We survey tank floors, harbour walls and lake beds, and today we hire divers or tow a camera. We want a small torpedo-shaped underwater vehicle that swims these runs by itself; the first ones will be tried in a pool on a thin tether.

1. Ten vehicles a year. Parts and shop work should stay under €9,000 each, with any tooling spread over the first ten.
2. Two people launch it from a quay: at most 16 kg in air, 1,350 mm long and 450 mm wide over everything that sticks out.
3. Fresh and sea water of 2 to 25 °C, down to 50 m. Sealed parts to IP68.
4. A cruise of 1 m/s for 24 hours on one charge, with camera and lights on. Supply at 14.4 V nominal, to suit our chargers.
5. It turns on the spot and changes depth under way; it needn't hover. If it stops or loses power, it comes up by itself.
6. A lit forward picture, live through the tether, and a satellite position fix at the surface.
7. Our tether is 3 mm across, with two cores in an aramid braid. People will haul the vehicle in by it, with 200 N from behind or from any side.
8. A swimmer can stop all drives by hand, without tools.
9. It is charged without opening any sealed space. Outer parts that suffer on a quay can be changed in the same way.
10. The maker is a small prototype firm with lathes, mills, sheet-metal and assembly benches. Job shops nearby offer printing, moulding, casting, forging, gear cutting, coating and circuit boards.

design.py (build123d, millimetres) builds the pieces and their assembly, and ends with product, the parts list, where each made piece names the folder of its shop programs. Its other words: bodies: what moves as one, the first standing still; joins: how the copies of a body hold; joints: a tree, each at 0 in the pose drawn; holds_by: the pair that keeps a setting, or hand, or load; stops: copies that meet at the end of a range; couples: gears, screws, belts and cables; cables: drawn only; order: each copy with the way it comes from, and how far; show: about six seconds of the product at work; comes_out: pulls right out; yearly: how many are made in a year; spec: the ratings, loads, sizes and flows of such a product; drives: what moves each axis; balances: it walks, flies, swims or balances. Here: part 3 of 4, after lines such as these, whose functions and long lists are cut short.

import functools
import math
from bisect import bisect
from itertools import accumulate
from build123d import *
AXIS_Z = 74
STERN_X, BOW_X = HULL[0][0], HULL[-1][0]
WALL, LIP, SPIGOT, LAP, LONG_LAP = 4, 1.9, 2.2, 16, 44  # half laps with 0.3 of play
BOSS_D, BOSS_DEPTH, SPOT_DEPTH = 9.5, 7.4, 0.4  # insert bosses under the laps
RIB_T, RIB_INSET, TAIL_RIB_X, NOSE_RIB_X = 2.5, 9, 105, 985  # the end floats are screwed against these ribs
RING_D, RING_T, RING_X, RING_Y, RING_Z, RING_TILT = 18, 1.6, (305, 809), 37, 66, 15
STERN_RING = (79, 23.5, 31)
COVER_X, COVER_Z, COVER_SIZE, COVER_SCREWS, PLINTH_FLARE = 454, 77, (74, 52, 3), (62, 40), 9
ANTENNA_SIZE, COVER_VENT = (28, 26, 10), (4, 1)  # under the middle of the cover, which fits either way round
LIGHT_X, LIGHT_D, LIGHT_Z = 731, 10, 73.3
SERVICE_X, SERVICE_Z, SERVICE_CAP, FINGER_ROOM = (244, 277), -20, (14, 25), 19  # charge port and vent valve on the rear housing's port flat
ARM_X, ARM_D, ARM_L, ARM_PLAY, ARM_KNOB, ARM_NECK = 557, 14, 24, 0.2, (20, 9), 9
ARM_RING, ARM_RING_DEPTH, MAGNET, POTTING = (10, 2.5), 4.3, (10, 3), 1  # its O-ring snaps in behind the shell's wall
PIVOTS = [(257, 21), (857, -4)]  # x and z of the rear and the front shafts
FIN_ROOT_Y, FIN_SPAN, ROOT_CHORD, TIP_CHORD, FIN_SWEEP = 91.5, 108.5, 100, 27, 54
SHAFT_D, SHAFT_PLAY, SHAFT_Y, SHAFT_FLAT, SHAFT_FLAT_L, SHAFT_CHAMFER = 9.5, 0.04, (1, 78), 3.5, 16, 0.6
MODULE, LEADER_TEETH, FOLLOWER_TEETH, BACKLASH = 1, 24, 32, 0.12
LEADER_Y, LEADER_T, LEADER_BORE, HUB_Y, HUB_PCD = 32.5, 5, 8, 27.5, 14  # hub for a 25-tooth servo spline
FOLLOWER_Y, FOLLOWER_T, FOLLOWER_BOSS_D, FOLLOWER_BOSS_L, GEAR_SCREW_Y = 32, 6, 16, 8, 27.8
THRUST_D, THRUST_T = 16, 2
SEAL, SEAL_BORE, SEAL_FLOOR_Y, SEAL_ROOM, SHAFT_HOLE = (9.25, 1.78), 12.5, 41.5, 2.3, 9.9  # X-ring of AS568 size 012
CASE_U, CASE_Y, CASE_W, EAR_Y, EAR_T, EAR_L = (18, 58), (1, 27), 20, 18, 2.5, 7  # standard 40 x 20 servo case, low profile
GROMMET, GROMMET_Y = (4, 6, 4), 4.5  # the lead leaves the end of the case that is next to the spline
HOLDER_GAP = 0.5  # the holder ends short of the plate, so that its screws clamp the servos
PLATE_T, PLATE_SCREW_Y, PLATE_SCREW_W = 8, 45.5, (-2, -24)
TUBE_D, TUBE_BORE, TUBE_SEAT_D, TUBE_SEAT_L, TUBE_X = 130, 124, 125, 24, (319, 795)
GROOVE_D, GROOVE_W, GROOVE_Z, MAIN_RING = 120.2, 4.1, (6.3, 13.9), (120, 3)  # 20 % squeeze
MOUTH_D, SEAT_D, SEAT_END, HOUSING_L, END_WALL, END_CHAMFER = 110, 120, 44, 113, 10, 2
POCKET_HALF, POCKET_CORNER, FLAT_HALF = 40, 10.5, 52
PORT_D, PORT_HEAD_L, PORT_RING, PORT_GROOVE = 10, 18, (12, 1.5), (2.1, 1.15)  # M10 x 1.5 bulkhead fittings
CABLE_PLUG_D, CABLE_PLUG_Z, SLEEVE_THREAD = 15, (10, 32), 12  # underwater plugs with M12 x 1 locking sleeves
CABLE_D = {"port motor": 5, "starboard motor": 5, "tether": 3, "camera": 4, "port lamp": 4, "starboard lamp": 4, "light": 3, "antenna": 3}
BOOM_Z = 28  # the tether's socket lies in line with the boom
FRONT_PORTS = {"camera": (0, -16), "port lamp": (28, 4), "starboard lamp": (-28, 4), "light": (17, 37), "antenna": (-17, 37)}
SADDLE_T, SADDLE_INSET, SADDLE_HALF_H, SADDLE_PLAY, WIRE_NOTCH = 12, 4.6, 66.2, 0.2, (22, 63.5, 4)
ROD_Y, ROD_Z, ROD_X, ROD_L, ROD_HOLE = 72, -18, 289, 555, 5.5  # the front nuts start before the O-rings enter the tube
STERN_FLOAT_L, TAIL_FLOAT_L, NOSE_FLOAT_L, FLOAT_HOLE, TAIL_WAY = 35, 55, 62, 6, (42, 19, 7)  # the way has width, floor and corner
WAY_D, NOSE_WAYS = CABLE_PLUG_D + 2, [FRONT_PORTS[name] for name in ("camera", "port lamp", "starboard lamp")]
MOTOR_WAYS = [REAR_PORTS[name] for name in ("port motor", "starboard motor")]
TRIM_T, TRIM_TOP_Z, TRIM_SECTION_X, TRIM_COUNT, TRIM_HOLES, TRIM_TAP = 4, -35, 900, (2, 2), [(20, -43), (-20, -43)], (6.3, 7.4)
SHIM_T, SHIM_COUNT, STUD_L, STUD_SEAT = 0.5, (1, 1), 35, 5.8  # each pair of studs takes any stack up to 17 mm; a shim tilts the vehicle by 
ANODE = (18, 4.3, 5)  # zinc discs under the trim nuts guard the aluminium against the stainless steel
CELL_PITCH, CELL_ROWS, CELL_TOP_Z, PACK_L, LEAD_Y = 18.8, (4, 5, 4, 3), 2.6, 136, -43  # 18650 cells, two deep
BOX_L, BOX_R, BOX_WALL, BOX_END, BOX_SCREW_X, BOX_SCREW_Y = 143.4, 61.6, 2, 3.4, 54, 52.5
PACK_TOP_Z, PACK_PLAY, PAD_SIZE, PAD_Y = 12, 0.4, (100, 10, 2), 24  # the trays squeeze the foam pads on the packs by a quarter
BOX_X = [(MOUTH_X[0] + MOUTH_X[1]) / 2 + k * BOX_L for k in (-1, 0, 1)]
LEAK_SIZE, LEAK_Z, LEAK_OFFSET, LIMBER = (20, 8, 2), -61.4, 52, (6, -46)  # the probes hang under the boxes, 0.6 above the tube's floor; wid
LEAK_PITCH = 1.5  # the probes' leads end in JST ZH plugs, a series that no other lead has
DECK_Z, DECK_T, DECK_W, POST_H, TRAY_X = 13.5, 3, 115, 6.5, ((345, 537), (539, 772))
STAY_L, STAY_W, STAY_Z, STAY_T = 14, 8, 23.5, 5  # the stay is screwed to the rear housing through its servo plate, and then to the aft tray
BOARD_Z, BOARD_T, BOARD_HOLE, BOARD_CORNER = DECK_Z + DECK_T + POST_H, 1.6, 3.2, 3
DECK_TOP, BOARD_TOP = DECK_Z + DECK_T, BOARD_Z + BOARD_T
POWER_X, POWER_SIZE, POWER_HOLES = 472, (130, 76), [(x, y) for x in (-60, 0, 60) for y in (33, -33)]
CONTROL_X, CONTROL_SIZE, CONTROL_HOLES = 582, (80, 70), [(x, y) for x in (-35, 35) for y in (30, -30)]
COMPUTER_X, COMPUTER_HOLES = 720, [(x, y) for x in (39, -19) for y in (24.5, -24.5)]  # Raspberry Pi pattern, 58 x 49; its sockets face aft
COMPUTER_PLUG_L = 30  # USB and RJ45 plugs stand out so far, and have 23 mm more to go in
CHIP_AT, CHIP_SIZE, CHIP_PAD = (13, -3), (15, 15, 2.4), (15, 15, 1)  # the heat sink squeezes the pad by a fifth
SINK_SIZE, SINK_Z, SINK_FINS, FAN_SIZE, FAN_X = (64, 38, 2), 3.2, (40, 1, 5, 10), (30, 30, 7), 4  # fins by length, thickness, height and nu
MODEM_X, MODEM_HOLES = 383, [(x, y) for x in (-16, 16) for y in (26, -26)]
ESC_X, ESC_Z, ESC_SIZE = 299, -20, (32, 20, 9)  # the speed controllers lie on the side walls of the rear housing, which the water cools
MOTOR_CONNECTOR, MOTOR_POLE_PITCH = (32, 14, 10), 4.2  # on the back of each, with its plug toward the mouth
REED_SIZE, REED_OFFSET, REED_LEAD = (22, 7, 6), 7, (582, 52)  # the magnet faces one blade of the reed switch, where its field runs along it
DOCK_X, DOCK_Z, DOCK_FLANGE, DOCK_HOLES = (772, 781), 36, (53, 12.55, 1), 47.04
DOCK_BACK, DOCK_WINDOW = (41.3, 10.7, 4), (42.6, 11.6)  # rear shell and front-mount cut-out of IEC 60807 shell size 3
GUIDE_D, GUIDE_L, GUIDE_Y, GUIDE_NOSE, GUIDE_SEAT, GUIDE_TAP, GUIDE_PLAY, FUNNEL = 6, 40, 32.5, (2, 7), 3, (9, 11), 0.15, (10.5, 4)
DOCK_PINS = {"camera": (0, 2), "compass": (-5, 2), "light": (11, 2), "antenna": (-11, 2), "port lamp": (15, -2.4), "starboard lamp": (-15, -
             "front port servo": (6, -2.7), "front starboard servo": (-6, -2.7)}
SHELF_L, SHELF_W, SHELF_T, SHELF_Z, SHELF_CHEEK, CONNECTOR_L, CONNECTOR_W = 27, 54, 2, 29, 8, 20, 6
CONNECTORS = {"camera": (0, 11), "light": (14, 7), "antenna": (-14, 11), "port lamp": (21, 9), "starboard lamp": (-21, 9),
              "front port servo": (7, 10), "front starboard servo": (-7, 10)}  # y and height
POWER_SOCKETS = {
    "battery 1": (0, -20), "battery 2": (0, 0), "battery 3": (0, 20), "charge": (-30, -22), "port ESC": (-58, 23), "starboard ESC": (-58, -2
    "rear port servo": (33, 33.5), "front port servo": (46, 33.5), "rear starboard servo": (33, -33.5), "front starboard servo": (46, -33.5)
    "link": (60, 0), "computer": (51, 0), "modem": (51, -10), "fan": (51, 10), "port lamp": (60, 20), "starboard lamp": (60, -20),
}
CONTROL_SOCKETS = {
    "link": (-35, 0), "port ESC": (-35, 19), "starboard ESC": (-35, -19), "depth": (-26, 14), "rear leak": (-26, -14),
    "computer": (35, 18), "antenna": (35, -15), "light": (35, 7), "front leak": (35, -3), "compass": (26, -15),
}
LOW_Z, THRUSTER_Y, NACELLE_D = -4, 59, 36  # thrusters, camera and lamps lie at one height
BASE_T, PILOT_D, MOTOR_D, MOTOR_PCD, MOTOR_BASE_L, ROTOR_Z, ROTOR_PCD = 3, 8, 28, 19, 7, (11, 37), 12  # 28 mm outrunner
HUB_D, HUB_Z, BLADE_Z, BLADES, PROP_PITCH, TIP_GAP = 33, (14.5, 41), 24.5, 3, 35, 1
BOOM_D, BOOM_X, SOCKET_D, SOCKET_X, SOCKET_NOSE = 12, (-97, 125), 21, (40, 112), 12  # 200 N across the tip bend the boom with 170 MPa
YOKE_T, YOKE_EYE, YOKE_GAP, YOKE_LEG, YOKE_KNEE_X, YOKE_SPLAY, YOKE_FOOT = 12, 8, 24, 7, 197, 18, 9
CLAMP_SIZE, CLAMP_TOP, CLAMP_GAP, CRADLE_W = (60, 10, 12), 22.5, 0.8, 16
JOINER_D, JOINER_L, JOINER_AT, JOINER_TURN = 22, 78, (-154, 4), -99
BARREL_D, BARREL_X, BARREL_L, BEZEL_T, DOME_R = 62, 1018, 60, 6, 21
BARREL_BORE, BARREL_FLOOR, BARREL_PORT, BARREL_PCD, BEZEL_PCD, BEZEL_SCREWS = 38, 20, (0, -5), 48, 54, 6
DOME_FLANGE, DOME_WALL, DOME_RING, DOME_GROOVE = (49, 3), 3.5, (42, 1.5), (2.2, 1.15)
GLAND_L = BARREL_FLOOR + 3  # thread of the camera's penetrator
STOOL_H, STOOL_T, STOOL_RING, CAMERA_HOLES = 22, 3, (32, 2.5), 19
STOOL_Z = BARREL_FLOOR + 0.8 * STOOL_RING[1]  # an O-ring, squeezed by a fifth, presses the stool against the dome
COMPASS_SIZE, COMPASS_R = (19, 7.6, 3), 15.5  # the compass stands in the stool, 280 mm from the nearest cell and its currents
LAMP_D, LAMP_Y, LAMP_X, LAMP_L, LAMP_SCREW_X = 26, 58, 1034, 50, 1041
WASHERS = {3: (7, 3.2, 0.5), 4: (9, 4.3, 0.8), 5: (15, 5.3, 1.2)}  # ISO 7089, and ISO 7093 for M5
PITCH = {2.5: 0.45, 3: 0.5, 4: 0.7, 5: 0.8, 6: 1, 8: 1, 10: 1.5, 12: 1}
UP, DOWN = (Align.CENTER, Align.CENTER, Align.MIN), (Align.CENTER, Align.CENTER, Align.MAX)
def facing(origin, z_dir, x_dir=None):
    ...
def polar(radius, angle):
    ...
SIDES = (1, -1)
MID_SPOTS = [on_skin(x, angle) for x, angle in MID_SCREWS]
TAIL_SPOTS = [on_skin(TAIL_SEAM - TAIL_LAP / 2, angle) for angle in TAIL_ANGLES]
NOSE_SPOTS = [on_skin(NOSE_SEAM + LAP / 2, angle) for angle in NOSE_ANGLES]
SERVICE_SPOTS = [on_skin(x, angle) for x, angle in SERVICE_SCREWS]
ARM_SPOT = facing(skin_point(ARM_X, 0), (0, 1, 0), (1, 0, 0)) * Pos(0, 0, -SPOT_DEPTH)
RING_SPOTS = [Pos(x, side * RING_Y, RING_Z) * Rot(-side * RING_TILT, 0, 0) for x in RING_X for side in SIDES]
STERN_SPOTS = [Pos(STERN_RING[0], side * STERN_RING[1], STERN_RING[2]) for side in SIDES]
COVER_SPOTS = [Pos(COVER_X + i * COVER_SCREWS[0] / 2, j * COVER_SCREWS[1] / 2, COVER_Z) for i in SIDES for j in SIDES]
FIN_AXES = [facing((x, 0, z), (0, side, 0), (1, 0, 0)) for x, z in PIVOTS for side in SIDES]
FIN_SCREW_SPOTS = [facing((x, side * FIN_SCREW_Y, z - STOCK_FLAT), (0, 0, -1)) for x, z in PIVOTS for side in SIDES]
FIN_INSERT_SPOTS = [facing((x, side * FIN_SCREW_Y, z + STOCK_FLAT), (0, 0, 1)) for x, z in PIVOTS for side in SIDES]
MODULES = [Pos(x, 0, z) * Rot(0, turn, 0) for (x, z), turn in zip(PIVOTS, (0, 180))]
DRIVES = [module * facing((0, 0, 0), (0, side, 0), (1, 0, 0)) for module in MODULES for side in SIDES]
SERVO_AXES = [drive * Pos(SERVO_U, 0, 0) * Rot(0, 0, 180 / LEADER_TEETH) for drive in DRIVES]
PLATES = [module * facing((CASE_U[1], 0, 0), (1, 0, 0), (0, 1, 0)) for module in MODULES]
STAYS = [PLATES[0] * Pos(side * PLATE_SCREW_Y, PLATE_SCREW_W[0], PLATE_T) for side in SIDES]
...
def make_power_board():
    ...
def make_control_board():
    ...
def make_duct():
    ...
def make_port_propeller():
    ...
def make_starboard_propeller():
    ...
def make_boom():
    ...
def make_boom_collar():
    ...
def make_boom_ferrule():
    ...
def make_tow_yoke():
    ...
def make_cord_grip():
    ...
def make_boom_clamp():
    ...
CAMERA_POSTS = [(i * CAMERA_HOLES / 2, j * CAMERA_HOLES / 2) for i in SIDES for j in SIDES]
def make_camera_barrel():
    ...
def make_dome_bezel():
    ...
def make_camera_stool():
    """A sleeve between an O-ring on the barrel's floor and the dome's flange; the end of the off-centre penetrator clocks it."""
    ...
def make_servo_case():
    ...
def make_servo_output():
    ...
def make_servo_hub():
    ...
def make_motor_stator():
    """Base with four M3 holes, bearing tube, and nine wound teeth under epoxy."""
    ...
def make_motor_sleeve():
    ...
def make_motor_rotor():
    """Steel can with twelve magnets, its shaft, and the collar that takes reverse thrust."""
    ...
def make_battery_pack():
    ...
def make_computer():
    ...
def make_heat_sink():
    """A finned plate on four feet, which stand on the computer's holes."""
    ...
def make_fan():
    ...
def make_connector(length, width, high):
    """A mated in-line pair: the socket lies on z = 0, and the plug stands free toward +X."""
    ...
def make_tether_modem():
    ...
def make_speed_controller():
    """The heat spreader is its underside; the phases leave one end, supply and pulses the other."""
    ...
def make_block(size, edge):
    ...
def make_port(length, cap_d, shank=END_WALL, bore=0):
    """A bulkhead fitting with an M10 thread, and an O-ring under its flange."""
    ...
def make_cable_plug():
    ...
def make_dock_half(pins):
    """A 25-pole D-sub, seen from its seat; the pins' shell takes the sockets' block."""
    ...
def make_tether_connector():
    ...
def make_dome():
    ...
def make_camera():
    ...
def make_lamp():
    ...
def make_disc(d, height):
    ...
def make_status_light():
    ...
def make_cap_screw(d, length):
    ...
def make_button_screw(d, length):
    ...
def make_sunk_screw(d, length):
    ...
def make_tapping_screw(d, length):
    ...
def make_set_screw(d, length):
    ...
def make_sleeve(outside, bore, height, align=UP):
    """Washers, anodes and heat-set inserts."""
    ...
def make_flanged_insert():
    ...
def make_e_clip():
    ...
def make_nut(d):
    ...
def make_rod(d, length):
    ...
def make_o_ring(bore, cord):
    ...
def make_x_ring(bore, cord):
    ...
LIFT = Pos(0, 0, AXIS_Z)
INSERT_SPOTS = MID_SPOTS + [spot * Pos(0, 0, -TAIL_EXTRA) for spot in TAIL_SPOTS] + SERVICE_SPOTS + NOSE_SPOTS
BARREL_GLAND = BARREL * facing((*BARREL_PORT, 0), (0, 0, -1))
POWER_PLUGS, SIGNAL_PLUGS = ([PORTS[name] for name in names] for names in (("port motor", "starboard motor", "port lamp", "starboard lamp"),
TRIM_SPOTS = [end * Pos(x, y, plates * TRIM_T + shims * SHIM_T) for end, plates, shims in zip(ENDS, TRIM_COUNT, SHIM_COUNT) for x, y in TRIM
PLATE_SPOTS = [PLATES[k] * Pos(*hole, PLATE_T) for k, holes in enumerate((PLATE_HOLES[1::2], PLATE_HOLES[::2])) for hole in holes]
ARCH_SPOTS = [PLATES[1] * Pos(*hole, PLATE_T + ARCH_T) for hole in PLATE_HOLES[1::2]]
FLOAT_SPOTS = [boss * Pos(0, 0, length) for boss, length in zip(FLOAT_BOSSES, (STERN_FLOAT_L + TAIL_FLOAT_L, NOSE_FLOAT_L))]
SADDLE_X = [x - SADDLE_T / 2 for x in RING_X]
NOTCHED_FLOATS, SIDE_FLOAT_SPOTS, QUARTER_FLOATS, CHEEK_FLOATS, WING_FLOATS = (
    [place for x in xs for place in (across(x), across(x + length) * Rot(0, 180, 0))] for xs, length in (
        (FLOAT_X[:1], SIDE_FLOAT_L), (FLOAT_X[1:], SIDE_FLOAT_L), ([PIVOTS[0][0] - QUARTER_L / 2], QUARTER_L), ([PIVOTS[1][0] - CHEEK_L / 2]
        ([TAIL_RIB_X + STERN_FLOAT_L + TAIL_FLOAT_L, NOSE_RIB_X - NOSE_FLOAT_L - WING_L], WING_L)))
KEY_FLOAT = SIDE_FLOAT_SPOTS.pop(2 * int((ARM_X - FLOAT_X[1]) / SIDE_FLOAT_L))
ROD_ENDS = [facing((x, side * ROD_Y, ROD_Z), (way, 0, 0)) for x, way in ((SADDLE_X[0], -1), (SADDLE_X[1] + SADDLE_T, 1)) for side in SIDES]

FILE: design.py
CONNECTOR_X = DOCK_X[1] + ARCH_T + SHELF_L
COMPUTER = Pos(COMPUTER_X, 0, BOARD_TOP)
FAN = COMPUTER * Pos(FAN_X, 0, SINK_Z + SINK_SIZE[2] + SINK_FINS[2])
LEAK_X = (BOX_X[0] - LEAK_OFFSET, BOX_X[-1] + LEAK_OFFSET)
REED = facing((ARM_X + REED_OFFSET, BOX_FLANK, ARM_SPOT.position.Z), (0, 1, 0), (1, 0, 0))

COMPASS = BARREL * facing((0, COMPASS_R, STOOL_Z + STOOL_T + COMPASS_SIZE[0] / 2), (0, -1, 0), (0, 0, 1))
JOINER = Pos(*JOINER_AT, JOINER_D / 2) * Rot(0, 0, JOINER_TURN) * Rot(0, 90, 0)


def at(places, shape, offset=(0, 0, 0)):
    return [LIFT * place * Pos(offset) * shape for place in places]


def on_shelf(*names):
    return [LIFT * Pos(CONNECTOR_X, y, SHELF_Z) * make_connector(CONNECTOR_L, CONNECTOR_W, high) for y, high in map(CONNECTORS.get, names)]


def spread(places, points, z):
    return [place * Pos(x, y, z) for place in places for x, y in points]


if __name__ == "__main__":
    ring, o_ring = make_sleeve(RING_D, 6.4, RING_T), make_o_ring(*MAIN_RING)
    insert_m3, insert_m4 = make_sleeve(4, 3, 6, DOWN), make_sleeve(5, 4, 5, DOWN)
    cap_m3x12, cap_m3x16, tapping = make_cap_screw(3, 12), make_cap_screw(3, 16), make_tapping_screw(2.9, 9.5)
    washer_m3, washer_m4, small_m5 = make_sleeve(*WASHERS[3]), make_sleeve(*WASHERS[4]), make_sleeve(10, 5.3, 1)
    wet_socket, wet_plug = make_port(PORT_HEAD_L, SLEEVE_THREAD), make_cable_plug()
    m3, m4, m5 = (WASHERS[d][2] for d in (3, 4, 5))
    assembly = Compound(children=[
        LIFT * across(TUBE_X[0]) * make_pressure_tube(),  # Pressure tube-1
        LIFT * MOUTHS[0] * make_rear_housing(),  # Rear housing-1
        LIFT * MOUTHS[1] * make_front_housing(),  # Front housing-1
        *at([mouth * Pos(0, 0, -z - GROOVE_W / 2) for mouth in MOUTHS for z in GROOVE_Z], o_ring),  # Main O-ring
        *at([across(x) for x in SADDLE_X], make_saddle()),  # Saddle
        *at([across(ROD_X + ROD_L) * Pos(side * ROD_Y, ROD_Z) for side in SIDES], make_rod(5, ROD_L)),  # Tie rod
        *at(ROD_ENDS, small_m5),  # Rod washer
        *at(ROD_ENDS, make_nut(5), (0, 0, 1)),  # Rod nut
        *at(SIDE_FLOAT_SPOTS, make_side_float()),  # Side float
        *at(NOTCHED_FLOATS, make_notched_float()),  # Notched float
        LIFT * KEY_FLOAT * make_key_float(),  # Key float-1
        *at(QUARTER_FLOATS, make_quarter_float()),  # Quarter float
        *at(CHEEK_FLOATS, make_cheek_float()),  # Cheek float
        *at([end * Pos(0, 0, k * TRIM_T) for end, count in zip(ENDS, TRIM_COUNT) for k in range(count)], make_trim_weight()),  # Trim weight
        *at([end * Pos(0, 0, n * TRIM_T + k * SHIM_T) for end, n, count in zip(ENDS, TRIM_COUNT, SHIM_COUNT) for k in range(count)], make_trim_shim()),  # Trim shim
        *at(TRIM_SPOTS, make_sleeve(*ANODE)),  # Anode
        *at(TRIM_SPOTS, washer_m4, (0, 0, ANODE[2])),  # Trim washer
        *at(spread(ENDS, TRIM_HOLES, STUD_L - STUD_SEAT), make_rod(4, STUD_L)),  # Trim stud
        *at(TRIM_SPOTS, make_nut(4), (0, 0, ANODE[2] + m4)),  # Trim nut
        *at([*PORTS.values(), BARREL_GLAND], make_o_ring(*PORT_RING), (0, 0, PORT_GROOVE[1] / 2)),  # Port O-ring
        *at(POWER_PLUGS, wet_socket),  # Bulkhead socket
        *at(POWER_PLUGS, wet_plug),  # Cable plug
        *at(SIGNAL_PLUGS, wet_socket),  # Signal socket
        *at(SIGNAL_PLUGS, wet_plug),  # Signal plug
        LIFT * PORTS["antenna"] * wet_socket,  # Antenna socket-1
        LIFT * PORTS["antenna"] * wet_plug,  # Antenna plug-1
        LIFT * PORTS["camera"] * wet_socket,  # Camera socket-1
        LIFT * PORTS["camera"] * wet_plug,  # Camera plug-1
        LIFT * PORTS["depth"] * make_port(12, 11),  # Depth sensor-1
        LIFT * PORTS["charge"] * make_port(*SERVICE_CAP[::-1]),  # Charge port-1
        LIFT * PORTS["vent"] * make_port(*SERVICE_CAP[::-1]),  # Vent valve-1
        *at([Pos(x, 0, LEAK_Z) for x in LEAK_X], make_block(LEAK_SIZE, 1)),  # Leak probe

        *at(FIN_AXES, make_fin(), (0, 0, FIN_ROOT_Y)),  # Fin
        *at(DRIVES, make_fin_shaft(), (0, 0, SHAFT_Y[0])),  # Fin shaft
        *at(FIN_AXES[::2], make_shaft_sleeve(), (0, 0, -TIE_L / 2)),  # Shaft sleeve
        *at(DRIVES, Rot(0, 0, 180) * make_e_clip(), (0, 0, CLIP_Y)),  # Shaft clip
        *at(FIN_SCREW_SPOTS, washer_m3),  # Fin washer
        *at(FIN_SCREW_SPOTS, cap_m3x16, (0, 0, m3)),  # Fin screw
        *at(FIN_INSERT_SPOTS, make_flanged_insert()),  # Fin insert
        *at(FIN_AXES, make_fin_bush(), (0, 0, FLAT_HALF)),  # Fin bush
        *at(FIN_AXES, make_x_ring(*SEAL), (0, 0, SEAL_FLOOR_Y + SEAL_ROOM / 2)),  # Shaft seal
        *at(FIN_AXES, make_sleeve(THRUST_D, SHAFT_D + 0.2, THRUST_T), (0, 0, POCKET_HALF - THRUST_T)),  # Thrust washer
        *at(DRIVES, make_follower_gear(), (0, 0, FOLLOWER_Y)),  # Follower gear
        *at([drive * facing((FOLLOWER_BOSS_D / 2, 0, GEAR_SCREW_Y), (1, 0, 0)) for drive in DRIVES], make_sunk_screw(3, 10)),  # Gear screw
        *at(DRIVES, make_servo_case()),  # Servo
        *at(SERVO_AXES, make_servo_output(), (0, 0, CASE_Y[1])),  # Servo output
        *at(SERVO_AXES, make_servo_hub(), (0, 0, HUB_Y)),  # Servo hub
        *at(SERVO_AXES, make_leader_gear(), (0, 0, LEADER_Y)),  # Leader gear
        *at(SERVO_AXES, make_button_screw(3, 8), (0, 0, LEADER_Y + 1.5)),  # Hub screw
        *at(spread(SERVO_AXES, [(side * HUB_PCD / 2, 0) for side in SIDES], LEADER_Y + LEADER_T), make_button_screw(3, 8)),  # Leader screw
        *at(MODULES, make_servo_holder()),  # Servo holder
        *at(PLATES, make_servo_plate()),  # Servo plate
        *at(spread(PLATES, HOLDER_HOLES, -HOLDER_GAP), insert_m3),  # Holder insert
        *at(spread(PLATES, HOLDER_HOLES, PLATE_T), washer_m3),  # Holder washer
        *at(spread(PLATES, HOLDER_HOLES, PLATE_T + m3), cap_m3x16),  # Holder screw
        *at(PLATE_SPOTS + ARCH_SPOTS + spread(STAYS, [(0, 0)], STAY_L), washer_m4),  # Plate washer
        *at(PLATE_SPOTS, make_cap_screw(4, 16), (0, 0, m4)),  # Plate screw
        *at(ARCH_SPOTS, make_cap_screw(4, 25), (0, 0, m4)),  # Arch screw
        LIFT * facing((DOCK_X[1] + ARCH_T, 0, 0), (-1, 0, 0), (0, -1, 0)) * make_dock_arch(),  # Dock arch-1
        LIFT * DOCKS[0] * make_dock_half(False),  # Dock socket-1
        LIFT * DOCKS[1] * make_dock_half(True),  # Dock plug-1
        *at(spread(DOCKS, DOCK_SCREWS, DOCK_FLANGE[2]), tapping),  # Dock screw
        *at(spread(DOCKS[1:], GUIDES, -GUIDE_SEAT), make_guide_pin()),  # Guide pin
        *at(spread(DOCKS[1:], GUIDES, -ARCH_T - m3), washer_m3),  # Guide washer
        *at(spread(DOCKS[1:], GUIDES, -ARCH_T - m3), Rot(180, 0, 0) * cap_m3x12),  # Guide screw
        *on_shelf("camera"),  # Camera connector
        *on_shelf("light"),  # Light connector
        *on_shelf("antenna"),  # Antenna connector
        *on_shelf("port lamp", "starboard lamp"),  # Lamp connector
        *on_shelf("front port servo", "front starboard servo"),  # Servo connector
        LIFT * make_tray_stay(),  # Tray stay-1
        *at(STAYS, make_cap_screw(4, 30), (0, 0, STAY_L + m4)),  # Stay screw
        *at(DECK_SPOTS, insert_m4),  # Deck insert
        *at(DECK_SPOTS, make_button_screw(4, 10), (0, 0, STAY_T)),  # Deck screw

        *at([Pos(x, 0, 0) for x in BOX_X], make_battery_box()),  # Battery box
        *at([Pos(x, 0, 0) for x in BOX_X], make_battery_pack()),  # Battery pack
        *at([Pos(x, side * PAD_Y, PACK_TOP_Z) for x in BOX_X for side in SIDES], make_block(PAD_SIZE, 1)),  # Pack pad
        LIFT * Pos(TRAY_X[0][0], 0, DECK_Z) * make_aft_tray(),  # Aft tray-1
        LIFT * Pos(TRAY_X[1][0], 0, DECK_Z) * make_fore_tray(),  # Fore tray-1
        *at(spread([Pos()], TRAY_SCREWS, DECK_TOP), tapping),  # Tray screw
        LIFT * Pos(POWER_X, 0, BOARD_Z) * make_power_board(),  # Power board-1
        LIFT * Pos(CONTROL_X, 0, BOARD_Z) * make_control_board(),  # Control board-1
        LIFT * Pos(COMPUTER_X, 0, BOARD_Z) * make_computer(),  # Computer-1
        LIFT * Pos(MODEM_X, 0, BOARD_Z) * make_tether_modem(),  # Tether modem-1
        *at(spread([Pos()], M3_POSTS, BOARD_TOP), tapping),  # Board screw
        *at(spread([Pos(MODEM_X, 0)], MODEM_HOLES, BOARD_TOP), make_tapping_screw(2.2, 6.5)),  # Module screw
        LIFT * COMPUTER * Pos(*CHIP_AT, CHIP_SIZE[2]) * make_block((*CHIP_PAD[:2], SINK_Z - CHIP_SIZE[2]), 1),  # Thermal pad-1
        LIFT * COMPUTER * make_heat_sink(),  # Heat sink-1
        LIFT * FAN * make_fan(),  # Fan-1
        *at(spread([COMPUTER], COMPUTER_HOLES, SINK_Z + SINK_SIZE[2]), make_tapping_screw(2.2, 13)),  # Sink screw
        *at(ESCS, make_speed_controller()),  # Speed controller
        *at(ESCS, make_connector(*MOTOR_CONNECTOR), (0, 0, ESC_SIZE[2])),  # Motor connector
        LIFT * REED * make_block(REED_SIZE, 1),  # Reed switch-1

        LIFT * make_tail_shell(),  # Tail shell-1
        LIFT * make_aft_shell(),  # Aft shell-1
        LIFT * make_mid_shell(),  # Mid shell-1
        LIFT * make_fore_shell(),  # Fore shell-1
        LIFT * make_nose_shell(),  # Nose shell-1
        LIFT * make_service_hatch(),  # Service hatch-1
        *at(INSERT_SPOTS, insert_m4, (0, 0, -SPIGOT - 0.1)),  # Shell insert
        *at(NOSE_SPOTS + SERVICE_SPOTS, make_button_screw(4, 6), (0, 0, -SPOT_DEPTH)),  # Shell screw
        *at(MID_SPOTS, make_cap_screw(4, 6), (0, 0, -SPOT_DEPTH)),  # Mid screw
        *at(TAIL_SPOTS, make_button_screw(4, 8), (0, 0, -SPOT_DEPTH)),  # Tail screw
        *at(RING_SPOTS + STERN_SPOTS, ring),  # Ring washer
        *at(RING_SPOTS, make_button_screw(6, 16), (0, 0, RING_T)),  # Saddle screw
        *at(STERN_SPOTS, make_button_screw(6, 20), (0, 0, RING_T)),  # Clamp screw
        LIFT * Pos(COVER_X, 0, COVER_Z) * make_top_cover(),  # Top cover-1
        *at(COVER_SPOTS, insert_m3),  # Cover insert
        *at(COVER_SPOTS, make_sunk_screw(3, 8), (0, 0, COVER_SIZE[2])),  # Cover screw
        LIFT * Pos(COVER_X, 0, COVER_Z - ANTENNA_SIZE[2]) * make_block(ANTENNA_SIZE, 3),  # Antenna-1
        LIFT * ARM_SPOT * make_arming_key(),  # Arming key-1
        LIFT * ARM_SPOT * Pos(0, 0, -ARM_RING_DEPTH) * make_o_ring(*ARM_RING),  # Key O-ring-1
        LIFT * ARM_SPOT * Pos(0, 0, POTTING - ARM_L) * make_disc(*MAGNET),  # Arming magnet-1
        LIFT * Pos(LIGHT_X, 0, LIGHT_Z) * make_status_light(),  # Status light-1
        LIFT * across(TAIL_RIB_X) * make_stern_float(),  # Stern float-1
        LIFT * across(TAIL_RIB_X + STERN_FLOAT_L) * make_tail_float(),  # Tail float-1
        LIFT * across(NOSE_RIB_X - NOSE_FLOAT_L) * make_nose_float(),  # Nose float-1
        *at(WING_FLOATS, make_wing_float()),  # Wing float
        *at(FLOAT_BOSSES, make_sleeve(6, 5, 10, DOWN)),  # Float insert
        *at(FLOAT_SPOTS, make_sleeve(*WASHERS[5])),  # Float washer
        LIFT * FLOAT_SPOTS[0] * Pos(0, 0, m5) * make_cap_screw(5, 100),  # Tail float screw-1
        LIFT * FLOAT_SPOTS[1] * Pos(0, 0, m5) * make_cap_screw(5, 70),  # Nose float screw-1

        *at(THRUSTERS, make_duct()),  # Duct
        *at(THRUSTERS, make_motor_stator(), (0, 0, BASE_T)),  # Motor stator
        *at(THRUSTERS, make_motor_rotor(), (0, 0, BASE_T)),  # Motor rotor
        *at([thruster * facing((0, 0, BASE_T + z), (0, 0, way)) for thruster in THRUSTERS for z, way in ((5, -1), (28, 1))], make_motor_sleeve()),  # Motor sleeve
        *at(spread(THRUSTERS, MOTOR_HOLES, -WALL), Rot(180, 0, 0) * cap_m3x12),  # Motor screw
        LIFT * THRUSTERS[0] * make_port_propeller(),  # Port propeller-1
        LIFT * THRUSTERS[1] * make_starboard_propeller(),  # Starboard propeller-1
        *at(spread(THRUSTERS, [(side * ROTOR_PCD / 2, 0) for side in SIDES], HUB_Z[1]), make_cap_screw(3, 8)),  # Propeller screw
        LIFT * across(BOOM_X[0]) * Pos(0, BOOM_Z) * make_boom(),  # Boom-1
        LIFT * across(SOCKET_X[0] + SOCKET_NOSE) * Pos(0, BOOM_Z) * make_boom_collar(),  # Boom collar-1
        LIFT * facing((BOOM_X[0], 0, BOOM_Z), (-1, 0, 0)) * make_boom_ferrule(),  # Boom ferrule-1
        LIFT * across(STERN_RING[0] - CLAMP_SIZE[2] / 2) * Pos(0, CLAMP_TOP) * make_boom_clamp(),  # Boom clamp-1
        LIFT * across(BOOM_X[1] + YOKE_EYE) * Pos(0, BOOM_Z) * make_cord_grip(),  # Cord grip-1
        LIFT * Pos(0, 0, BOOM_Z - YOKE_T / 2) * make_tow_yoke(),  # Tow yoke-1
        *at(YOKE_SPOTS, small_m5),  # Yoke washer
        *at(YOKE_SPOTS, make_cap_screw(5, 20), (0, 0, 1)),  # Yoke screw
        JOINER * make_tether_connector(),  # Tether connector-1

        LIFT * BARREL * make_camera_barrel(),  # Camera barrel-1
        LIFT * BARREL_GLAND * make_port(PORT_HEAD_L, 13, GLAND_L, CABLE_D["camera"]),  # Camera penetrator-1
        *at(spread([BARREL], BARREL_HOLES, -WALL), Rot(180, 0, 0) * cap_m3x12),  # Barrel screw
        LIFT * BARREL * Pos(0, 0, (BARREL_FLOOR + STOOL_Z) / 2) * make_o_ring(*STOOL_RING),  # Stool O-ring-1
        LIFT * BARREL * Pos(0, 0, STOOL_Z) * make_camera_stool(),  # Camera stool-1
        LIFT * BARREL * Pos(0, 0, STOOL_Z + STOOL_H) * make_camera(),  # Camera-1
        LIFT * COMPASS * make_block(COMPASS_SIZE, 1),  # Compass-1
        *at(spread([BARREL], CAMERA_POSTS, STOOL_Z + STOOL_H + BOARD_T), make_tapping_screw(2.2, 6.5)),  # Camera screw
        LIFT * BARREL * Pos(0, 0, BARREL_L - DOME_GROOVE[1] / 2) * make_o_ring(*DOME_RING),  # Dome O-ring-1
        LIFT * BARREL * Pos(0, 0, BARREL_L) * make_dome(),  # Dome-1
        LIFT * BARREL * Pos(0, 0, BARREL_L) * make_dome_bezel(),  # Dome bezel-1
        *at(spread([BARREL], BEZEL_HOLES, BARREL_L + BEZEL_T), make_sunk_screw(2.5, 12)),  # Bezel screw
        *at(LAMPS, make_lamp()),  # Lamp
        *at(LAMPS, make_disc(LAMP_D - 6, 3), (0, 0, LAMP_L - 4)),  # Lamp lens
        *at(LAMP_SCREW_SPOTS, insert_m4, (0, 0, 6.5)),  # Lamp insert
        *at(LAMP_SCREW_SPOTS, make_set_screw(4, 6), (0, 0, 6)),  # Lamp screw
    ])


# ================================================================ product
def copies(name, *numbers):
    return [f"{name}-{n}" for n in numbers]


def point(place):
    return [round(v, 3) for v in (LIFT * place).position]


def way(place, sign=1):
    return [round(sign * v, 5) for v in place.z_axis.direction]


def put(names, direction, travel):
    return {"put": [names] if isinstance(names, str) else names, "from": list(direction), "travel": travel}


def each(name, places, travel, first=1):
    """Copies that go in one by one, each along its own axis."""
    return [put(f"{name}-{first + k}", way(place), travel) for k, place in enumerate(places)]


def made(name, material, finish, **more):
    return {name: {"folder": name.lower().replace(" ", "_"), "material": material, "finish": finish, **more}}


def bought(name, what, finish=None, grams=None, **more):
    return {name: {"bought": what, **({"finish": finish} if finish else {}), **({"grams": grams} if grams else {}), **more}}


def thread(d, start, end, male=False, pitch=None):
    return {"male": male, "d": d, "pitch": pitch or PITCH[d], "from": list(start), "to": list(end)}


def cable(d, colour, *corners):
    """A cable on straight runs, with a bend of over three diameters' radius at each corner."""
    points = [Vector(corner) + Vector(0, 0, AXIS_Z) for corner in corners]
    runs = [(b - a).normalized() for a, b in zip(points, points[1:])]
    through = [(points[0], runs[0])]
    for corner, before, after in zip(points[1:], runs, runs[1:]):
        reach = 3.2 * d * math.tan(math.radians(before.get_angle(after)) / 2)
        through += [(corner - before * reach, before), (corner + after * reach, after)]
    through.append((points[-1], runs[-1]))
    return {"d": d, "finish": f"{colour} rubber", "through": [["hull", [round(v, 2) for v in p], [round(v, 4) for v in run]] for p, run in through]}


def cores(d, colours, first, last, *corners):
    """Single cores side by side; first and last are the steps from pin to pin at the two ends."""
    points, first, last = [Vector(corner) for corner in corners], Vector(first), Vector(last)
    lifts = [Vector(0, 0, math.copysign(d, step.X * run.X) if step.X else 0) for step, run in ((first, points[1] - points[2]), (last, points[-2] - points[-3]))]
    steps = [first, first + lifts[0], *[Vector(0, d, 0)] * (len(points) - 4), last + lifts[1], last]
    return [cable(d, colour, *[point + step * (k - (len(colours) - 1) / 2) for point, step in zip(points, steps)]) for k, colour in enumerate(colours)]


def loop(far, near, lanes, heights):
    """Four corners of an upright service loop, which comes in on one lane at the first height, turns at the second, and leaves on the other lane at the third."""
    (first, last), (start, turn, end) = lanes, heights
    return [(far, first, start), (far, first, turn), (near, last, turn), (near, last, end)]


def connector(name, end, run):
    """Two corners of a lead that runs straight into the plug (1) or the socket (-1) of a connector on the shelf."""
    y, high = CONNECTORS[name]
    return [(CONNECTOR_X + end * (CONNECTOR_L / 2 + out), y, SHELF_Z + high / 2) for out in (run, 0)]


def socket(name, rise, board=(POWER_X, POWER_SOCKETS)):
    """Two corners of a lead that comes down into a socket from the height rise."""
    x, y = board[1][name]
    return [(board[0] + x, y, rise), (board[0] + x, y, BOARD_TOP)]


def control(name, rise):
    return socket(name, rise, (CONTROL_X, CONTROL_SOCKETS))


def port(name, out):
    """A point on a bulkhead fitting's axis, so far outside its housing."""
    return tuple((PORTS[name] * Pos(0, 0, out)).position)


def dock(name, half, run):
    """Two corners of a lead that runs straight out of the back of the dock's aft (0) or fore (1) half."""
    y, z = DOCK_PINS[name]
    return [(DOCK_X[half] - SIDES[half] * (DOCK_BACK[2] + out), y, DOCK_Z + z) for out in (0, run)]


FORWARD, AFT, ABOVE, PORTWARD = (1, 0, 0), (-1, 0, 0), (0, 0, 1), (0, 1, 0)
NYLON, ANODISED, STEEL = "#1b1c1f plastic", "black anodised", "stainless steel"
FINS = [f"{end} {side}" for end in ("rear", "front") for side in ("port", "starboard")]
PROPELLERS = ["port", "starboard"]
SERVO, MOTOR = "low-profile digital servo 7.4 V 2 A, 1.5 N m, steel gears, 25T spline", "flooded brushless outrunner motor 2834, 300 rpm/V, 14.4 V 10 A"
LAMP, PORT_THREAD = "underwater LED lamp 14.4 V 5 W, 26 mm", [thread(PORT_D, (0, 0, 0), (0, 0, -END_WALL), True)]
COOLER = "aluminium heat sink with 30 mm fan 5 V 0.6 W, for Raspberry Pi 4"
SLEEVE_ENDS = (0, 0, CABLE_PLUG_Z[0]), (0, 0, PORT_HEAD_L)
WET_PLUGS = [("Bulkhead socket", "Cable plug", "3-pole 12 A"), ("Signal socket", "Signal plug", "2-pole 5 A"), ("Antenna socket", "Antenna plug", "4-pole 5 A"),
             ("Camera socket", "Camera plug", "8-pole 2 A")]
GEAR_RATIO = FOLLOWER_TEETH / LEADER_TEETH


def trim_steps(k):
    """Studs, plates, shims, anodes and nuts of one end."""
    pair, outward = (2 * k + 1, 2 * k + 2), way(ENDS[k])
    stack = [name for piece, counts in (("Trim weight", TRIM_COUNT), ("Trim shim", SHIM_COUNT))
             for name in copies(piece, *range(sum(counts[:k]) + 1, sum(counts[:k + 1]) + 1))]
    return [put(names, outward, 40) for names in (copies("Trim stud", *pair), *stack, *[copies(piece, *pair) for piece in ("Anode", "Trim washer", "Trim nut")])]

def fin_end_steps(k):
    """A housing with its ports, saddle, shafts and servo module."""
    pair, inward = (2 * k + 1, 2 * k + 2), way(MOUTHS[k])
    axes = FIN_AXES[2 * k:2 * k + 2]
    module = [put(f"Servo holder-{k + 1}", inward, 50), put(copies("Holder insert", *pair), inward, 12),
              put(copies("Servo", *pair) + copies("Servo output", *pair), inward, 70),
              put(f"Servo plate-{k + 1}", inward, 15), put(copies("Holder washer", *pair), inward, 10), put(copies("Holder screw", *pair), inward, 22)]
    for n, axis in zip(pair, axes):
        module += [put(f"Servo hub-{n}", way(axis), 10), put(f"Hub screw-{n}", way(axis), 14), put(f"Leader gear-{n}", way(axis), 10),
                   put(copies("Leader screw", 2 * n - 1, 2 * n), way(axis), 14)]
    steps = [put(("Rear housing-1", "Front housing-1")[k], ABOVE, 140), put(f"Saddle-{k + 1}", way(MOUTHS[k], -1), 100)]
    fittings = ([put(copies("Port O-ring", 1, 2, 3, 4), AFT, 35), put([*copies("Bulkhead socket", 1, 2), "Signal socket-1", "Depth sensor-1"], AFT, 35),
                 put("Port O-ring-10", PORTWARD, 35), put("Charge port-1", PORTWARD, 35),
                 *[{"put": [f"{piece}-{n}"], "path": [[0, -3 * side, 0], [65, 0, 0]]} for piece in ("Speed controller", "Motor connector") for n, side in enumerate(SIDES, 1)]],
                [put(copies("Port O-ring", 5, 6, 7, 8, 9), FORWARD, 35),
                 put([*copies("Bulkhead socket", 3, 4), "Signal socket-2", "Antenna socket-1", "Camera socket-1"], FORWARD, 35)])
    steps += fittings[k] + trim_steps(k)
    for n, axis in zip(pair, axes):  # washer, gear and sleeve are held in line while a shaft is pushed through them
        steps += [put(f"Shaft seal-{n}", way(axis), 25), put(f"Fin bush-{n}", way(axis), 25), put(f"Thrust washer-{n}", inward, 110),
                  put(f"Follower gear-{n}", inward, 110), put(f"Fin shaft-{n}", way(axis), 70), put(f"Shaft clip-{n}", inward, 100), put(f"Gear screw-{n}", inward, 90)]
    steps.insert(-11, put(f"Shaft sleeve-{k + 1}", inward, 110))
    return steps + [{"group": f"servo module {k + 1}", "steps": module}, put(f"@servo module {k + 1}", inward, 90),
                    put(copies("Plate washer", *pair), inward, 30), put(copies("Plate screw", *pair), inward, 40),
                    put(f"Main O-ring-{pair[1]}", inward, 25), put(f"Main O-ring-{pair[0]}", inward, 15)]


SHELF_CONNECTORS = ["Camera connector-1", "Light connector-1", "Antenna connector-1", *copies("Lamp connector", 1, 2), *copies("Servo connector", 1, 2)]
DOCK_STEPS = [
    {"group": "dock", "steps": [put("Dock arch-1", ABOVE, 40), put("Dock plug-1", AFT, 15), put(copies("Dock screw", 3, 4), AFT, 15),
                                put(copies("Guide pin", 1, 2), AFT, 15), put(copies("Guide washer", 1, 2), FORWARD, 10), put(copies("Guide screw", 1, 2), FORWARD, 20),
                                put(SHELF_CONNECTORS, ABOVE, 20)]},
    put("@dock", AFT, 60), put(copies("Plate washer", 5, 6), AFT, 15), put(copies("Arch screw", 1, 2), AFT, 35),
]
CHASSIS_STEPS = [
    put("Battery box-1", ABOVE, 80), put("Battery box-2", FORWARD, 10), put("Battery box-3", FORWARD, 10),
    put(copies("Leak probe", 1, 2), (0, 0, -1), 10), put("Reed switch-1", PORTWARD, 15), put(copies("Battery pack", 1, 2, 3), ABOVE, 80),
    put(copies("Pack pad", *range(1, 7)), ABOVE, 10), put("Aft tray-1", ABOVE, 20), put(copies("Deck insert", 1, 2), ABOVE, 10), put("Fore tray-1", ABOVE, 20),
    put(copies("Tray screw", *range(1, 13)), ABOVE, 15), put("Dock socket-1", FORWARD, 15), put(copies("Dock screw", 1, 2), FORWARD, 15),
    put(["Power board-1", "Control board-1", "Computer-1", "Tether modem-1"], ABOVE, 50),
    put(copies("Board screw", *range(1, 11)), ABOVE, 20), put(copies("Module screw", 1, 2, 3, 4), ABOVE, 25),
    put("Thermal pad-1", ABOVE, 20), put(["Heat sink-1", "Fan-1"], ABOVE, 30), put(copies("Sink screw", 1, 2, 3, 4), ABOVE, 25),
]
SIDE_FLOAT_PLACES = {f"{name}-{n}": place for name, places in (("Notched float", NOTCHED_FLOATS), ("Side float", SIDE_FLOAT_SPOTS), ("Key float", [KEY_FLOAT]))
                     for n, place in enumerate(places, 1)}
BOOM_STEPS = [
    {"group": "boom", "steps": [put("Boom-1", ABOVE, 20), put("Boom ferrule-1", AFT, 15), put("Tow yoke-1", FORWARD, 15), put("Cord grip-1", FORWARD, 30)]},
    put("@boom", AFT, 45), put(copies("Yoke washer", 1, 2), AFT, 40), put(copies("Yoke screw", 1, 2), AFT, 55),
]
TAIL_STEPS = [  # the clamp's screws stay slack until the tail has slid home over the boom
    put("Tail shell-1", ABOVE, 140), put("Float insert-1", FORWARD, 120), put("Boom clamp-1", FORWARD, 150), put("Boom collar-1", AFT, 25),
    put(copies("Ring washer", 5, 6), ABOVE, 15), put(copies("Clamp screw", 1, 2), ABOVE, 30),
    put(copies("Duct", 1, 2), AFT, 40),
    *[put([f"Motor stator-{n}", f"Motor rotor-{n}", *copies("Motor sleeve", 2 * n - 1, 2 * n)], AFT, 45) for n in (1, 2)],
    put(copies("Motor screw", *range(1, 9)), FORWARD, 160), put(["Port propeller-1", "Starboard propeller-1"], AFT, 40),
    put(copies("Propeller screw", 1, 2, 3, 4), AFT, 40),
    put("Stern float-1", FORWARD, 115), put("Tail float-1", FORWARD, 80), put("Float washer-1", FORWARD, 25), put("Tail float screw-1", FORWARD, 125),
    put(copies("Wing float", 1, 2), FORWARD, 25),
]
CAMERA_STEPS = [
    put("Camera barrel-1", ABOVE, 70), put("Port O-ring-12", AFT, 10), put("Camera penetrator-1", AFT, 30), put("Stool O-ring-1", FORWARD, 50),
    {"group": "camera on its stool", "steps": [put("Camera stool-1", ABOVE, 40), put("Compass-1", FORWARD, 40), put("Camera-1", FORWARD, 30),
                                               put(copies("Camera screw", 1, 2, 3, 4), FORWARD, 30)]},
    put("@camera on its stool", FORWARD, 60), put("Dome O-ring-1", FORWARD, 20), put("Dome-1", FORWARD, 20), put("Dome bezel-1", FORWARD, 30),
    put(copies("Bezel screw", *range(1, 7)), FORWARD, 30),
]
NOSE_STEPS = [
    put("Nose shell-1", ABOVE, 130), put("Float insert-2", AFT, 80), *each("Lamp insert", LAMP_SCREW_SPOTS, 25),
    {"group": "camera", "steps": CAMERA_STEPS}, put("@camera", FORWARD, 85),
    put(copies("Barrel screw", 1, 2, 3), AFT, 110), put(copies("Lamp", 1, 2) + copies("Lamp lens", 1, 2), FORWARD, 60), *each("Lamp screw", LAMP_SCREW_SPOTS, 25),
    put("Nose float-1", AFT, 70), put("Float washer-2", AFT, 10), put("Nose float screw-1", AFT, 80), put(copies("Wing float", 3, 4), AFT, 10),
]

# Supply rails
#   Battery, 14.4 V (12 to 16.8), 84 Ah: three protected packs in parallel, one XT30 lead each to the power board; 30 A main fuse.
#   Drive rail, 14.4 V, 24 A peak: behind relay K1. Pulling the arming key opens the reed switch, which drops K1 and stops thrusters, servos and lamps;
#   so does the controller when the link is lost or its watchdog resets it. A leak only raises the alarm: the drives stay on for the way up.
#     Each thruster (9 A at most): XT30 lead to its speed controller, three phases through a 13 A connector and the 12 A bulkhead socket, pulses from the control board.
#     The speed controller measures the phase current and holds it to the motor's 10 A; a fouled propeller stops it, and it starts again from zero throttle.
#     A 15 A blade fuse in a holder guards each lead against a failed controller.
#     In a turn on the spot both torques heel the hull, so the controller holds each thruster to 9 N there.
#     Each lamp (0.4 A): three cores with supply and dimming pulses, through the dock and its bulkhead socket and plug.
#   Servo rails, 7.4 V, 5 A each, port and starboard: converters U2 and U3 on the drive rail; one three-core lead to each servo, pulses over the link cable.
#   Logic rail, 5 V, 5 A: converter U1 on a fuse of its own, switched on by the reed switch; feeds computer, fan, tether modem and, over the link cable, the control board.
#   All three converters start at 13.1 V and stop at 12.1 V; the relay then drops too, so that a key left in doesn't drain the packs.
#   Sensor rail, 3.3 V, on the control board: inertial unit; one lead each to compass, depth sensor, antenna, status light, both leak probes and the computer.
#   The camera is on the computer's USB, the tether on the modem, the modem on the computer's Ethernet; the compass has four cores of the camera's cable.
#   Charging, 16.8 V and 6 A from outside: through a blocking diode, which keeps the port's contacts dead, and a 10 A fuse.
#   The dock takes 25 cores to the front housing: servos 6, lamps 6, camera 4, compass 4, antenna 4, and 1 for the status light, which returns with the antenna.
# Each bulkhead socket is screwed in with bare leads, which reach out of the housing's mouth and take their crimp contacts there; these unlatch from their plugs.
# The cable of the cover is cut 120 mm longer than drawn, and the slack lies in the flooded shells
POLES, PAIR, SERVO_CORES = ("red", "black"), ("yellow", "white"), ("brown", "red", "orange")
HEADER_TOP, COMPUTER_PORT = BOARD_TOP + 8.5, (COMPUTER_X - 44.5, 31)
ESC_ENDS, ESC_LEAD_Y, RISER_X = (ESC_X - ESC_SIZE[0] / 2, ESC_X + ESC_SIZE[0] / 2), POCKET_HALF - ESC_SIZE[2] / 2, 333  # the leads rise between servo plate and battery box
MOTOR_LEAD_Y = POCKET_HALF - ESC_SIZE[2] - MOTOR_CONNECTOR[2] / 2
PHASE_LOOP = [(0, ESC_LEAD_Y), (20, ESC_LEAD_Y), (20, ESC_LEAD_Y - 13), (11, ESC_LEAD_Y - 13), (4, MOTOR_LEAD_Y), (0, MOTOR_LEAD_Y)]  # behind the speed controller, and y
WET_CABLES = [
    cable(CABLE_D["tether"], "#1f7fd0", tuple(JOINER.position - Vector(0, 0, AXIS_Z)), tuple((JOINER * Pos(0, 0, -12)).position - Vector(0, 0, AXIS_Z)),
          (BOOM_X[0] - 17, 0, BOOM_Z), (162, 0, BOOM_Z), (176, 0, BOOM_Z + 8), port("tether", 38), port("tether", CABLE_PLUG_Z[1])),
    cable(6, "black", *[tuple((JOINER * Pos(0, y, JOINER_L + z)).position - Vector(0, 0, AXIS_Z + drop))
                        for y, z, drop in ((0, 0, 0), (0, 20, 0), (-55, 80, 8), (-60, 180, 8))]),
    *[cable(CABLE_D[f"{name} motor"], "black", port(f"{name} motor", CABLE_PLUG_Z[1]), *loop(150, 191, (y, y + side * 5.5), (z, z - 33, z)), (100, y + side * 5.5, z),
            (78, side * (THRUSTER_Y - MOTOR_PCD / 2), LOW_Z), (STERN_X - BASE_T, side * (THRUSTER_Y - MOTOR_PCD / 2), LOW_Z))
      for side, name, (y, z) in zip(SIDES, PROPELLERS, MOTOR_WAYS)],
    *[cable(CABLE_D[name], "black", port(name, CABLE_PLUG_Z[1]), *loop(975, 930, (y, y + side * 4.2), (z, z + rise, z)), (x, y + side * 4.2, z), *end)
      for name, (y, z), side, rise, x, end in zip(("camera", "port lamp", "starboard lamp"), NOSE_WAYS, (1, *SIDES), (26, -26, -26), (980, 993, 993), (
          [(995, 0, LOW_Z + BARREL_PORT[1]), (1044, 0, LOW_Z + BARREL_PORT[1]), (1053, 0, LOW_Z), (BARREL_X + STOOL_Z + STOOL_H - 5, 0, LOW_Z)],
          *[[(1015, side * LAMP_Y, LOW_Z), (LAMP_X - 8, side * LAMP_Y, LOW_Z)] for side in SIDES]))],
    *[cable(CABLE_D[name], "black", *start, (775, side * 13, 65.7), (795, side * WIRE_NOTCH[0], WIRE_NOTCH[1]), (817, side * WIRE_NOTCH[0], WIRE_NOTCH[1]),
            (880, side * 35, 46.5), (930, side * 39, 36), port(name, 44), port(name, CABLE_PLUG_Z[1]))
      for side, name, start in ((1, "light", [(LIGHT_X + 4, 0, 68.2), (755, 0, 67.8)]),
                                (-1, "antenna", [(COVER_X + ANTENNA_SIZE[0] / 2, 0, 68.2), (480, 0, 67.4), (520, -12, 66), (755, -12, 66)]))],
]


def servo_lead(k, side, height):
    """Three corners of a lead that leaves a rear (0) or front (1) servo and rises to a height."""
    (x, z), toward, y = PIVOTS[k], SIDES[k], side * GROMMET_Y
    end = CASE_U[0] - GROMMET[0]
    return [(x + toward * end, y, z), (x + toward * (end - 4.5), y, z), (x + toward * (end - 4.5), y, height)]


def computer_lead(y, rise):
    """Three corners of a lead that comes down behind its plug and runs straight into one of the computer's sockets."""
    x, z = COMPUTER_PORT
    return [(x - COMPUTER_PLUG_L - 10, y, rise), (x - COMPUTER_PLUG_L - 10, y, z), (x, y, z)]


def leak_lead(k):
    """Four corners of a lead from the rear (0) or front (1) leak probe up through its limber hole."""
    outward, z = -SIDES[k], LEAK_Z + LEAK_SIZE[2] / 2
    wall = BOX_X[-k] + outward * (BOX_L - BOX_END) / 2
    return [(LEAK_X[k] + outward * LEAK_SIZE[0] / 2, 0, z), (wall, 0, z), (wall, 0, LIMBER[1] - 5), (wall + outward * 4, 0, LIMBER[1] + 1)]


def pigtail(name, lane, *corners):
    """The lead of a front bulkhead socket, with a loop that lets its plug reach out of the mouth."""
    start, (_, y, z) = port(name, -END_WALL), connector(name, 1, 0)[1]
    return cable(3, "grey", start, *corners, *loop(836, 871, (lane, y), ([start, *corners][-1][2], 13, z)), connector(name, 1, 0)[1])


FRONT_HOUSING_CABLES = [
    cable(1.5, "grey", tuple((COMPASS * Pos(0, -3, COMPASS_SIZE[2])).position), (COMPASS.position.X, -3, LOW_Z - 2), (BARREL_X + GLAND_L, -2, LOW_Z - 3)),
    *[cable(3, "grey", *dock(name, 1, 7), *connector(name, -1, 3)) for name in FRONT_PORTS],
    *[pigtail(name, lane, port(name, -20), (END_X[1] - 20, lane, 35)) for name, lane in (("camera", -3.2), ("port lamp", 24.5), ("starboard lamp", -24.5))],
    *[pigtail(name, FRONT_PORTS[name][0]) for name in ("light", "antenna")],
    *[core for side, name in zip(SIDES, ("front port servo", "front starboard servo")) for y in CONNECTORS[name][:1] for core in [
        *cores(1.2, SERVO_CORES, (0, 1.2, 0), (0, 1.2, 0), *dock(name, 1, 7), *connector(name, -1, 3)),
        *cores(1.2, SERVO_CORES, (0, 1.2, 0), (0, 1.2, 0), *servo_lead(1, side, 3), (848, y, 14), (872, y, 14), (872, y, 44), (845, y, 44), *connector(name, 1, 5))]],
]
CHASSIS_CABLES = [
    cable(CABLE_D["tether"], "grey", port("tether", -END_WALL), port("tether", -15), (262, 0, 44), (345, 0, 44), (MODEM_X, -25, 51), (MODEM_X, -25, BOARD_TOP + 9)),
    *[core for side, name in zip(SIDES, PROPELLERS) for core in [
        cable(4, "black", port(f"{name} motor", -END_WALL), port(f"{name} motor", -18), (268, side * 8, -10), (296, side * 9, -42), (RISER_X + 1, side * 9, -42),
              (RISER_X + 1, side * MOTOR_LEAD_Y, ESC_Z), (ESC_ENDS[1], side * MOTOR_LEAD_Y, ESC_Z)),
        *[cable(2, "blue", *[(ESC_ENDS[0] - back, side * y, ESC_Z + k * MOTOR_POLE_PITCH) for back, y in PHASE_LOOP]) for k in (-1, 0, 1)],
        *cores(3.5, POLES[::side], (0, 4, 0), (0, 5, 0), (ESC_ENDS[1], side * ESC_LEAD_Y, ESC_Z), (RISER_X, side * 32, ESC_Z), (RISER_X, side * 30, 38),
               (395, side * 34, 42), *socket(f"{name} ESC", 50)),
        *cores(1.2, ("black", "white"), (0, 1.2, 0), (0, 2, 0), (ESC_ENDS[1], side * ESC_LEAD_Y, ESC_Z - 7), (RISER_X + 6, side * 24, ESC_Z - 7),
               (RISER_X + 6, side * 23, 32), (362, side * 33, 32), (385, side * 49, 21.5), (531, side * 49, 21.5), (539, side * 40, 37), *control(f"{name} ESC", 39)),
        *cores(1.2, SERVO_CORES, (0, 1.2, 0), (2.5, 0, 0), *servo_lead(0, side, 38), (295, side * 16, 38), (395, side * 13, 37), (422, side * 12, 43),
               (450, side * 31, 43), *socket(f"rear {name} servo", 41)),
        *cores(1.2, SERVO_CORES, (0, 1.2, 0), (2.5, 0, 0), *dock(f"front {name} servo", 0, 20), (741, side * 16, 41), (730, side * 19, 41), (680, side * 36, 44),
               *socket(f"front {name} servo", 44)),
        cable(3, "grey", *dock(f"{name} lamp", 0, 12), (735, side * 22, 49), (560, side * 28, 49), *socket(f"{name} lamp", 49))]],
    *[core for k, (x, run) in enumerate(zip(BOX_X, ([(432, -36, 44)], [(535, -22, 53)], [(665, -22, 53), (512, 2, 56)])), 1)
      for core in cores(3.5, POLES, (4, 0, 0), (5, 0, 0), (x, LEAD_Y, PACK_TOP_Z), (x, LEAD_Y, 32), *run, *socket(f"battery {k}", 50))],
    *cores(2.5, POLES, (2.5, 0, 0), (-4, 0, 0), port("charge", -END_WALL), port("charge", -52), (292, 0, -23), (312, -10, -5), (RISER_X, -10, -5), (RISER_X, -8, 48),
           (410, -8, 50), *socket("charge", 50)),
    cable(3, "grey", port("depth", -END_WALL), port("depth", -25), (RISER_X, 8, -12), (RISER_X, 8, 50), (400, 12, 57), *control("depth", 57)),
    *cores(1, PAIR, (0, 1, 0), (0, LEAK_PITCH, 0), *leak_lead(0), (RISER_X + 5, -18, 10), (RISER_X + 5, -18, 48), (400, -15, 57), *control("rear leak", 57)),
    *cores(1, PAIR, (0, 1, 0), (0, LEAK_PITCH, 0), *leak_lead(1), (775, -10, 19.5), (630, -10, 19.5), (630, -10, 38), *control("front leak", 38)),
    *[cable(3, "grey", *dock(name, 0, 16), (737, DOCK_PINS[name][0], 52), *control(name, 50)) for name in ("light", "antenna")],
    cable(2.5, "grey", *dock("compass", 0, 14), (738, -5, 55), (640, -8, 56), *control("compass", 52)),
    *cores(1, PAIR, (0, 1, 0), (2, 0, 0), tuple((REED * Pos(REED_SIZE[0] / 2, 0, REED_SIZE[2] / 2)).position), (*REED_LEAD, REED.position.Z), (*REED_LEAD, 27),
           (560, 47, 30), (470, 44, 34), *socket("reed", 38)),
    *cores(1.2, POLES, (0, 2, 0), (0, 2, 0), (MODEM_X + 6, 24, BOARD_TOP + 6), (MODEM_X + 6, 24, 40), (410, 3, 45), (500, -8, 45), *socket("modem", 45)),
    cable(3, "grey", (MODEM_X - 6, 24, BOARD_TOP + 6), (MODEM_X - 6, 24, 52), (400, 26, 53), (500, 26, 53), (590, -18, 50), *computer_lead(-18, 51)),
    cable(3, "grey", *dock("camera", 0, 16), (735, 0, 52), *computer_lead(1, 52)),
    *cores(1, POLES, (0, 1, 0), (0, 2, 0), *[tuple((FAN * Pos(-FAN_SIZE[0] / 2 - out, 12, z)).position) for out, z in ((0, 3), (4, 3), (10, 12))], (640, 15, 47), *socket("fan", 46)),
    cable(2, "grey", *socket("link", 42)[::-1], *control("link", 42)),
    *cores(1.6, POLES, (0, 2.5, 0), (2.54, 0, 0), *socket("computer", 49)[::-1], (COMPUTER_X + 30, -24.5, 47), (COMPUTER_X + 30, -24.5, HEADER_TOP)),
    cable(3, "grey", *control("computer", 44)[::-1], (COMPUTER_X + 23, -24.5, 44), (COMPUTER_X + 23, -24.5, HEADER_TOP)),
]

product = {
    "name": "Modular twin-thruster underwater vehicle",
    "yearly": 10,
    "pieces": {
        **{name: piece for part in ("Tail shell", "Aft shell", "Mid shell", "Fore shell", "Nose shell", "Top cover", "Service hatch", "Fin", "Duct",
                                    "Port propeller", "Starboard propeller", "Boom ferrule")
           for name, piece in made(part, "PA12", NYLON).items()},
        **{name: piece for part in ("Servo holder", "Battery box", "Aft tray", "Fore tray", "Tray stay", "Dock arch", "Camera stool")
           for name, piece in made(part, "PA12", "grey plastic").items()},
        **made("Arming key", "PA12", "#c0281e plastic"),
        **{name: piece for part in ("Side float", "Notched float", "Key float", "Quarter float", "Cheek float", "Stern float", "Tail float", "Nose float",
                                    "Wing float")
           for name, piece in made(part, "foam", "yellow plastic").items()},
        **{name: piece for part in ("Pressure tube", "Rear housing", "Front housing", "Saddle", "Boom clamp", "Tow yoke")
           for name, piece in made(part, "aluminium 6061-T6", "grey anodised").items()},
        **made("Boom", "aluminium 6061-T6", ANODISED),
        **made("Dome bezel", "aluminium 6061-T6", ANODISED),
        **made("Camera barrel", "acetal (POM)", "#121315 plastic"),
        **{name: piece for part in ("Boom collar", "Cord grip", "Trim weight", "Trim shim", "Fin shaft") for name, piece in made(part, "stainless steel 316", STEEL).items()},
        **made("Guide pin", "stainless steel 303", STEEL),
        **made("Shaft sleeve", "phosphor bronze", "bronze"),
        **made("Fin bush", "acetal (POM)", "white plastic"),
        **made("Servo plate", "acetal (POM)", "white plastic"),
        **made("Leader gear", "stainless steel 303", STEEL),
        **made("Follower gear", "brass C360", "brass"),
        **made("Power board", "FR4", "green plastic"),
        **made("Control board", "FR4", "green plastic"),
        **bought("Servo", SERVO, "black plastic", 44),
        **bought("Servo output", SERVO, "steel", 3, threads=[thread(3, (0, 0, 4), (0, 0, -3))]),
        **bought("Servo hub", "servo hub 25T, 20 mm, 4 x M3 on 14", "red anodised", 3,
                 threads=[thread(3, (*polar(HUB_PCD / 2, a), 5), (*polar(HUB_PCD / 2, a), 1.3)) for a in (0, 90, 180, 270)]),
        **bought("Motor stator", MOTOR, "black plastic", 48, threads=[thread(3, (x, y, 0), (x, y, 6.5)) for x, y in MOTOR_HOLES]),
        **bought("Motor rotor", MOTOR, "blackened steel", 44, threads=[thread(3, (side * ROTOR_PCD / 2, 0, 34), (side * ROTOR_PCD / 2, 0, 29.1)) for side in SIDES]),
        **bought("Motor sleeve", MOTOR, "white plastic", 0.2),
        **bought("Speed controller", "reversible brushless speed controller 14.4 V 30 A, with heat spreader, phase current limit set to 10 A and self-resetting stall cut-out",
                 "blue plastic", 22),
        **bought("Motor connector", "in-line crimp plug and socket, 3-pole 13 A, keyed, with latch", "white plastic", 4),
        **{name: piece for part, what in (("Camera", "8-pole 2 A"), ("Light", "2-pole 2 A"), ("Antenna", "4-pole 2 A"), ("Lamp", "3-pole 2 A"), ("Servo", "3-pole 3 A of wider pitch"))
           for name, piece in bought(f"{part} connector", f"in-line crimp plug and socket, {what}, keyed, with latch", "white plastic", 1).items()},
        **bought("Battery pack", "lithium-ion battery pack 4S8P 18650, 14.4 V 28 Ah, with protection circuit and thermistor", "blue plastic", 1570),
        **bought("Computer", "Raspberry Pi 4 computer module 5 V 6 W", "green plastic", 46),
        **bought("Heat sink", COOLER, ANODISED, 21, material="aluminium 6063-T6"),
        **bought("Fan", COOLER, "black plastic", 6),
        **bought("Thermal pad", "self-adhesive thermal pad {}x{}x{}, 6 W/mK".format(*CHIP_PAD), "grey rubber", 0.6, material="silicone"),
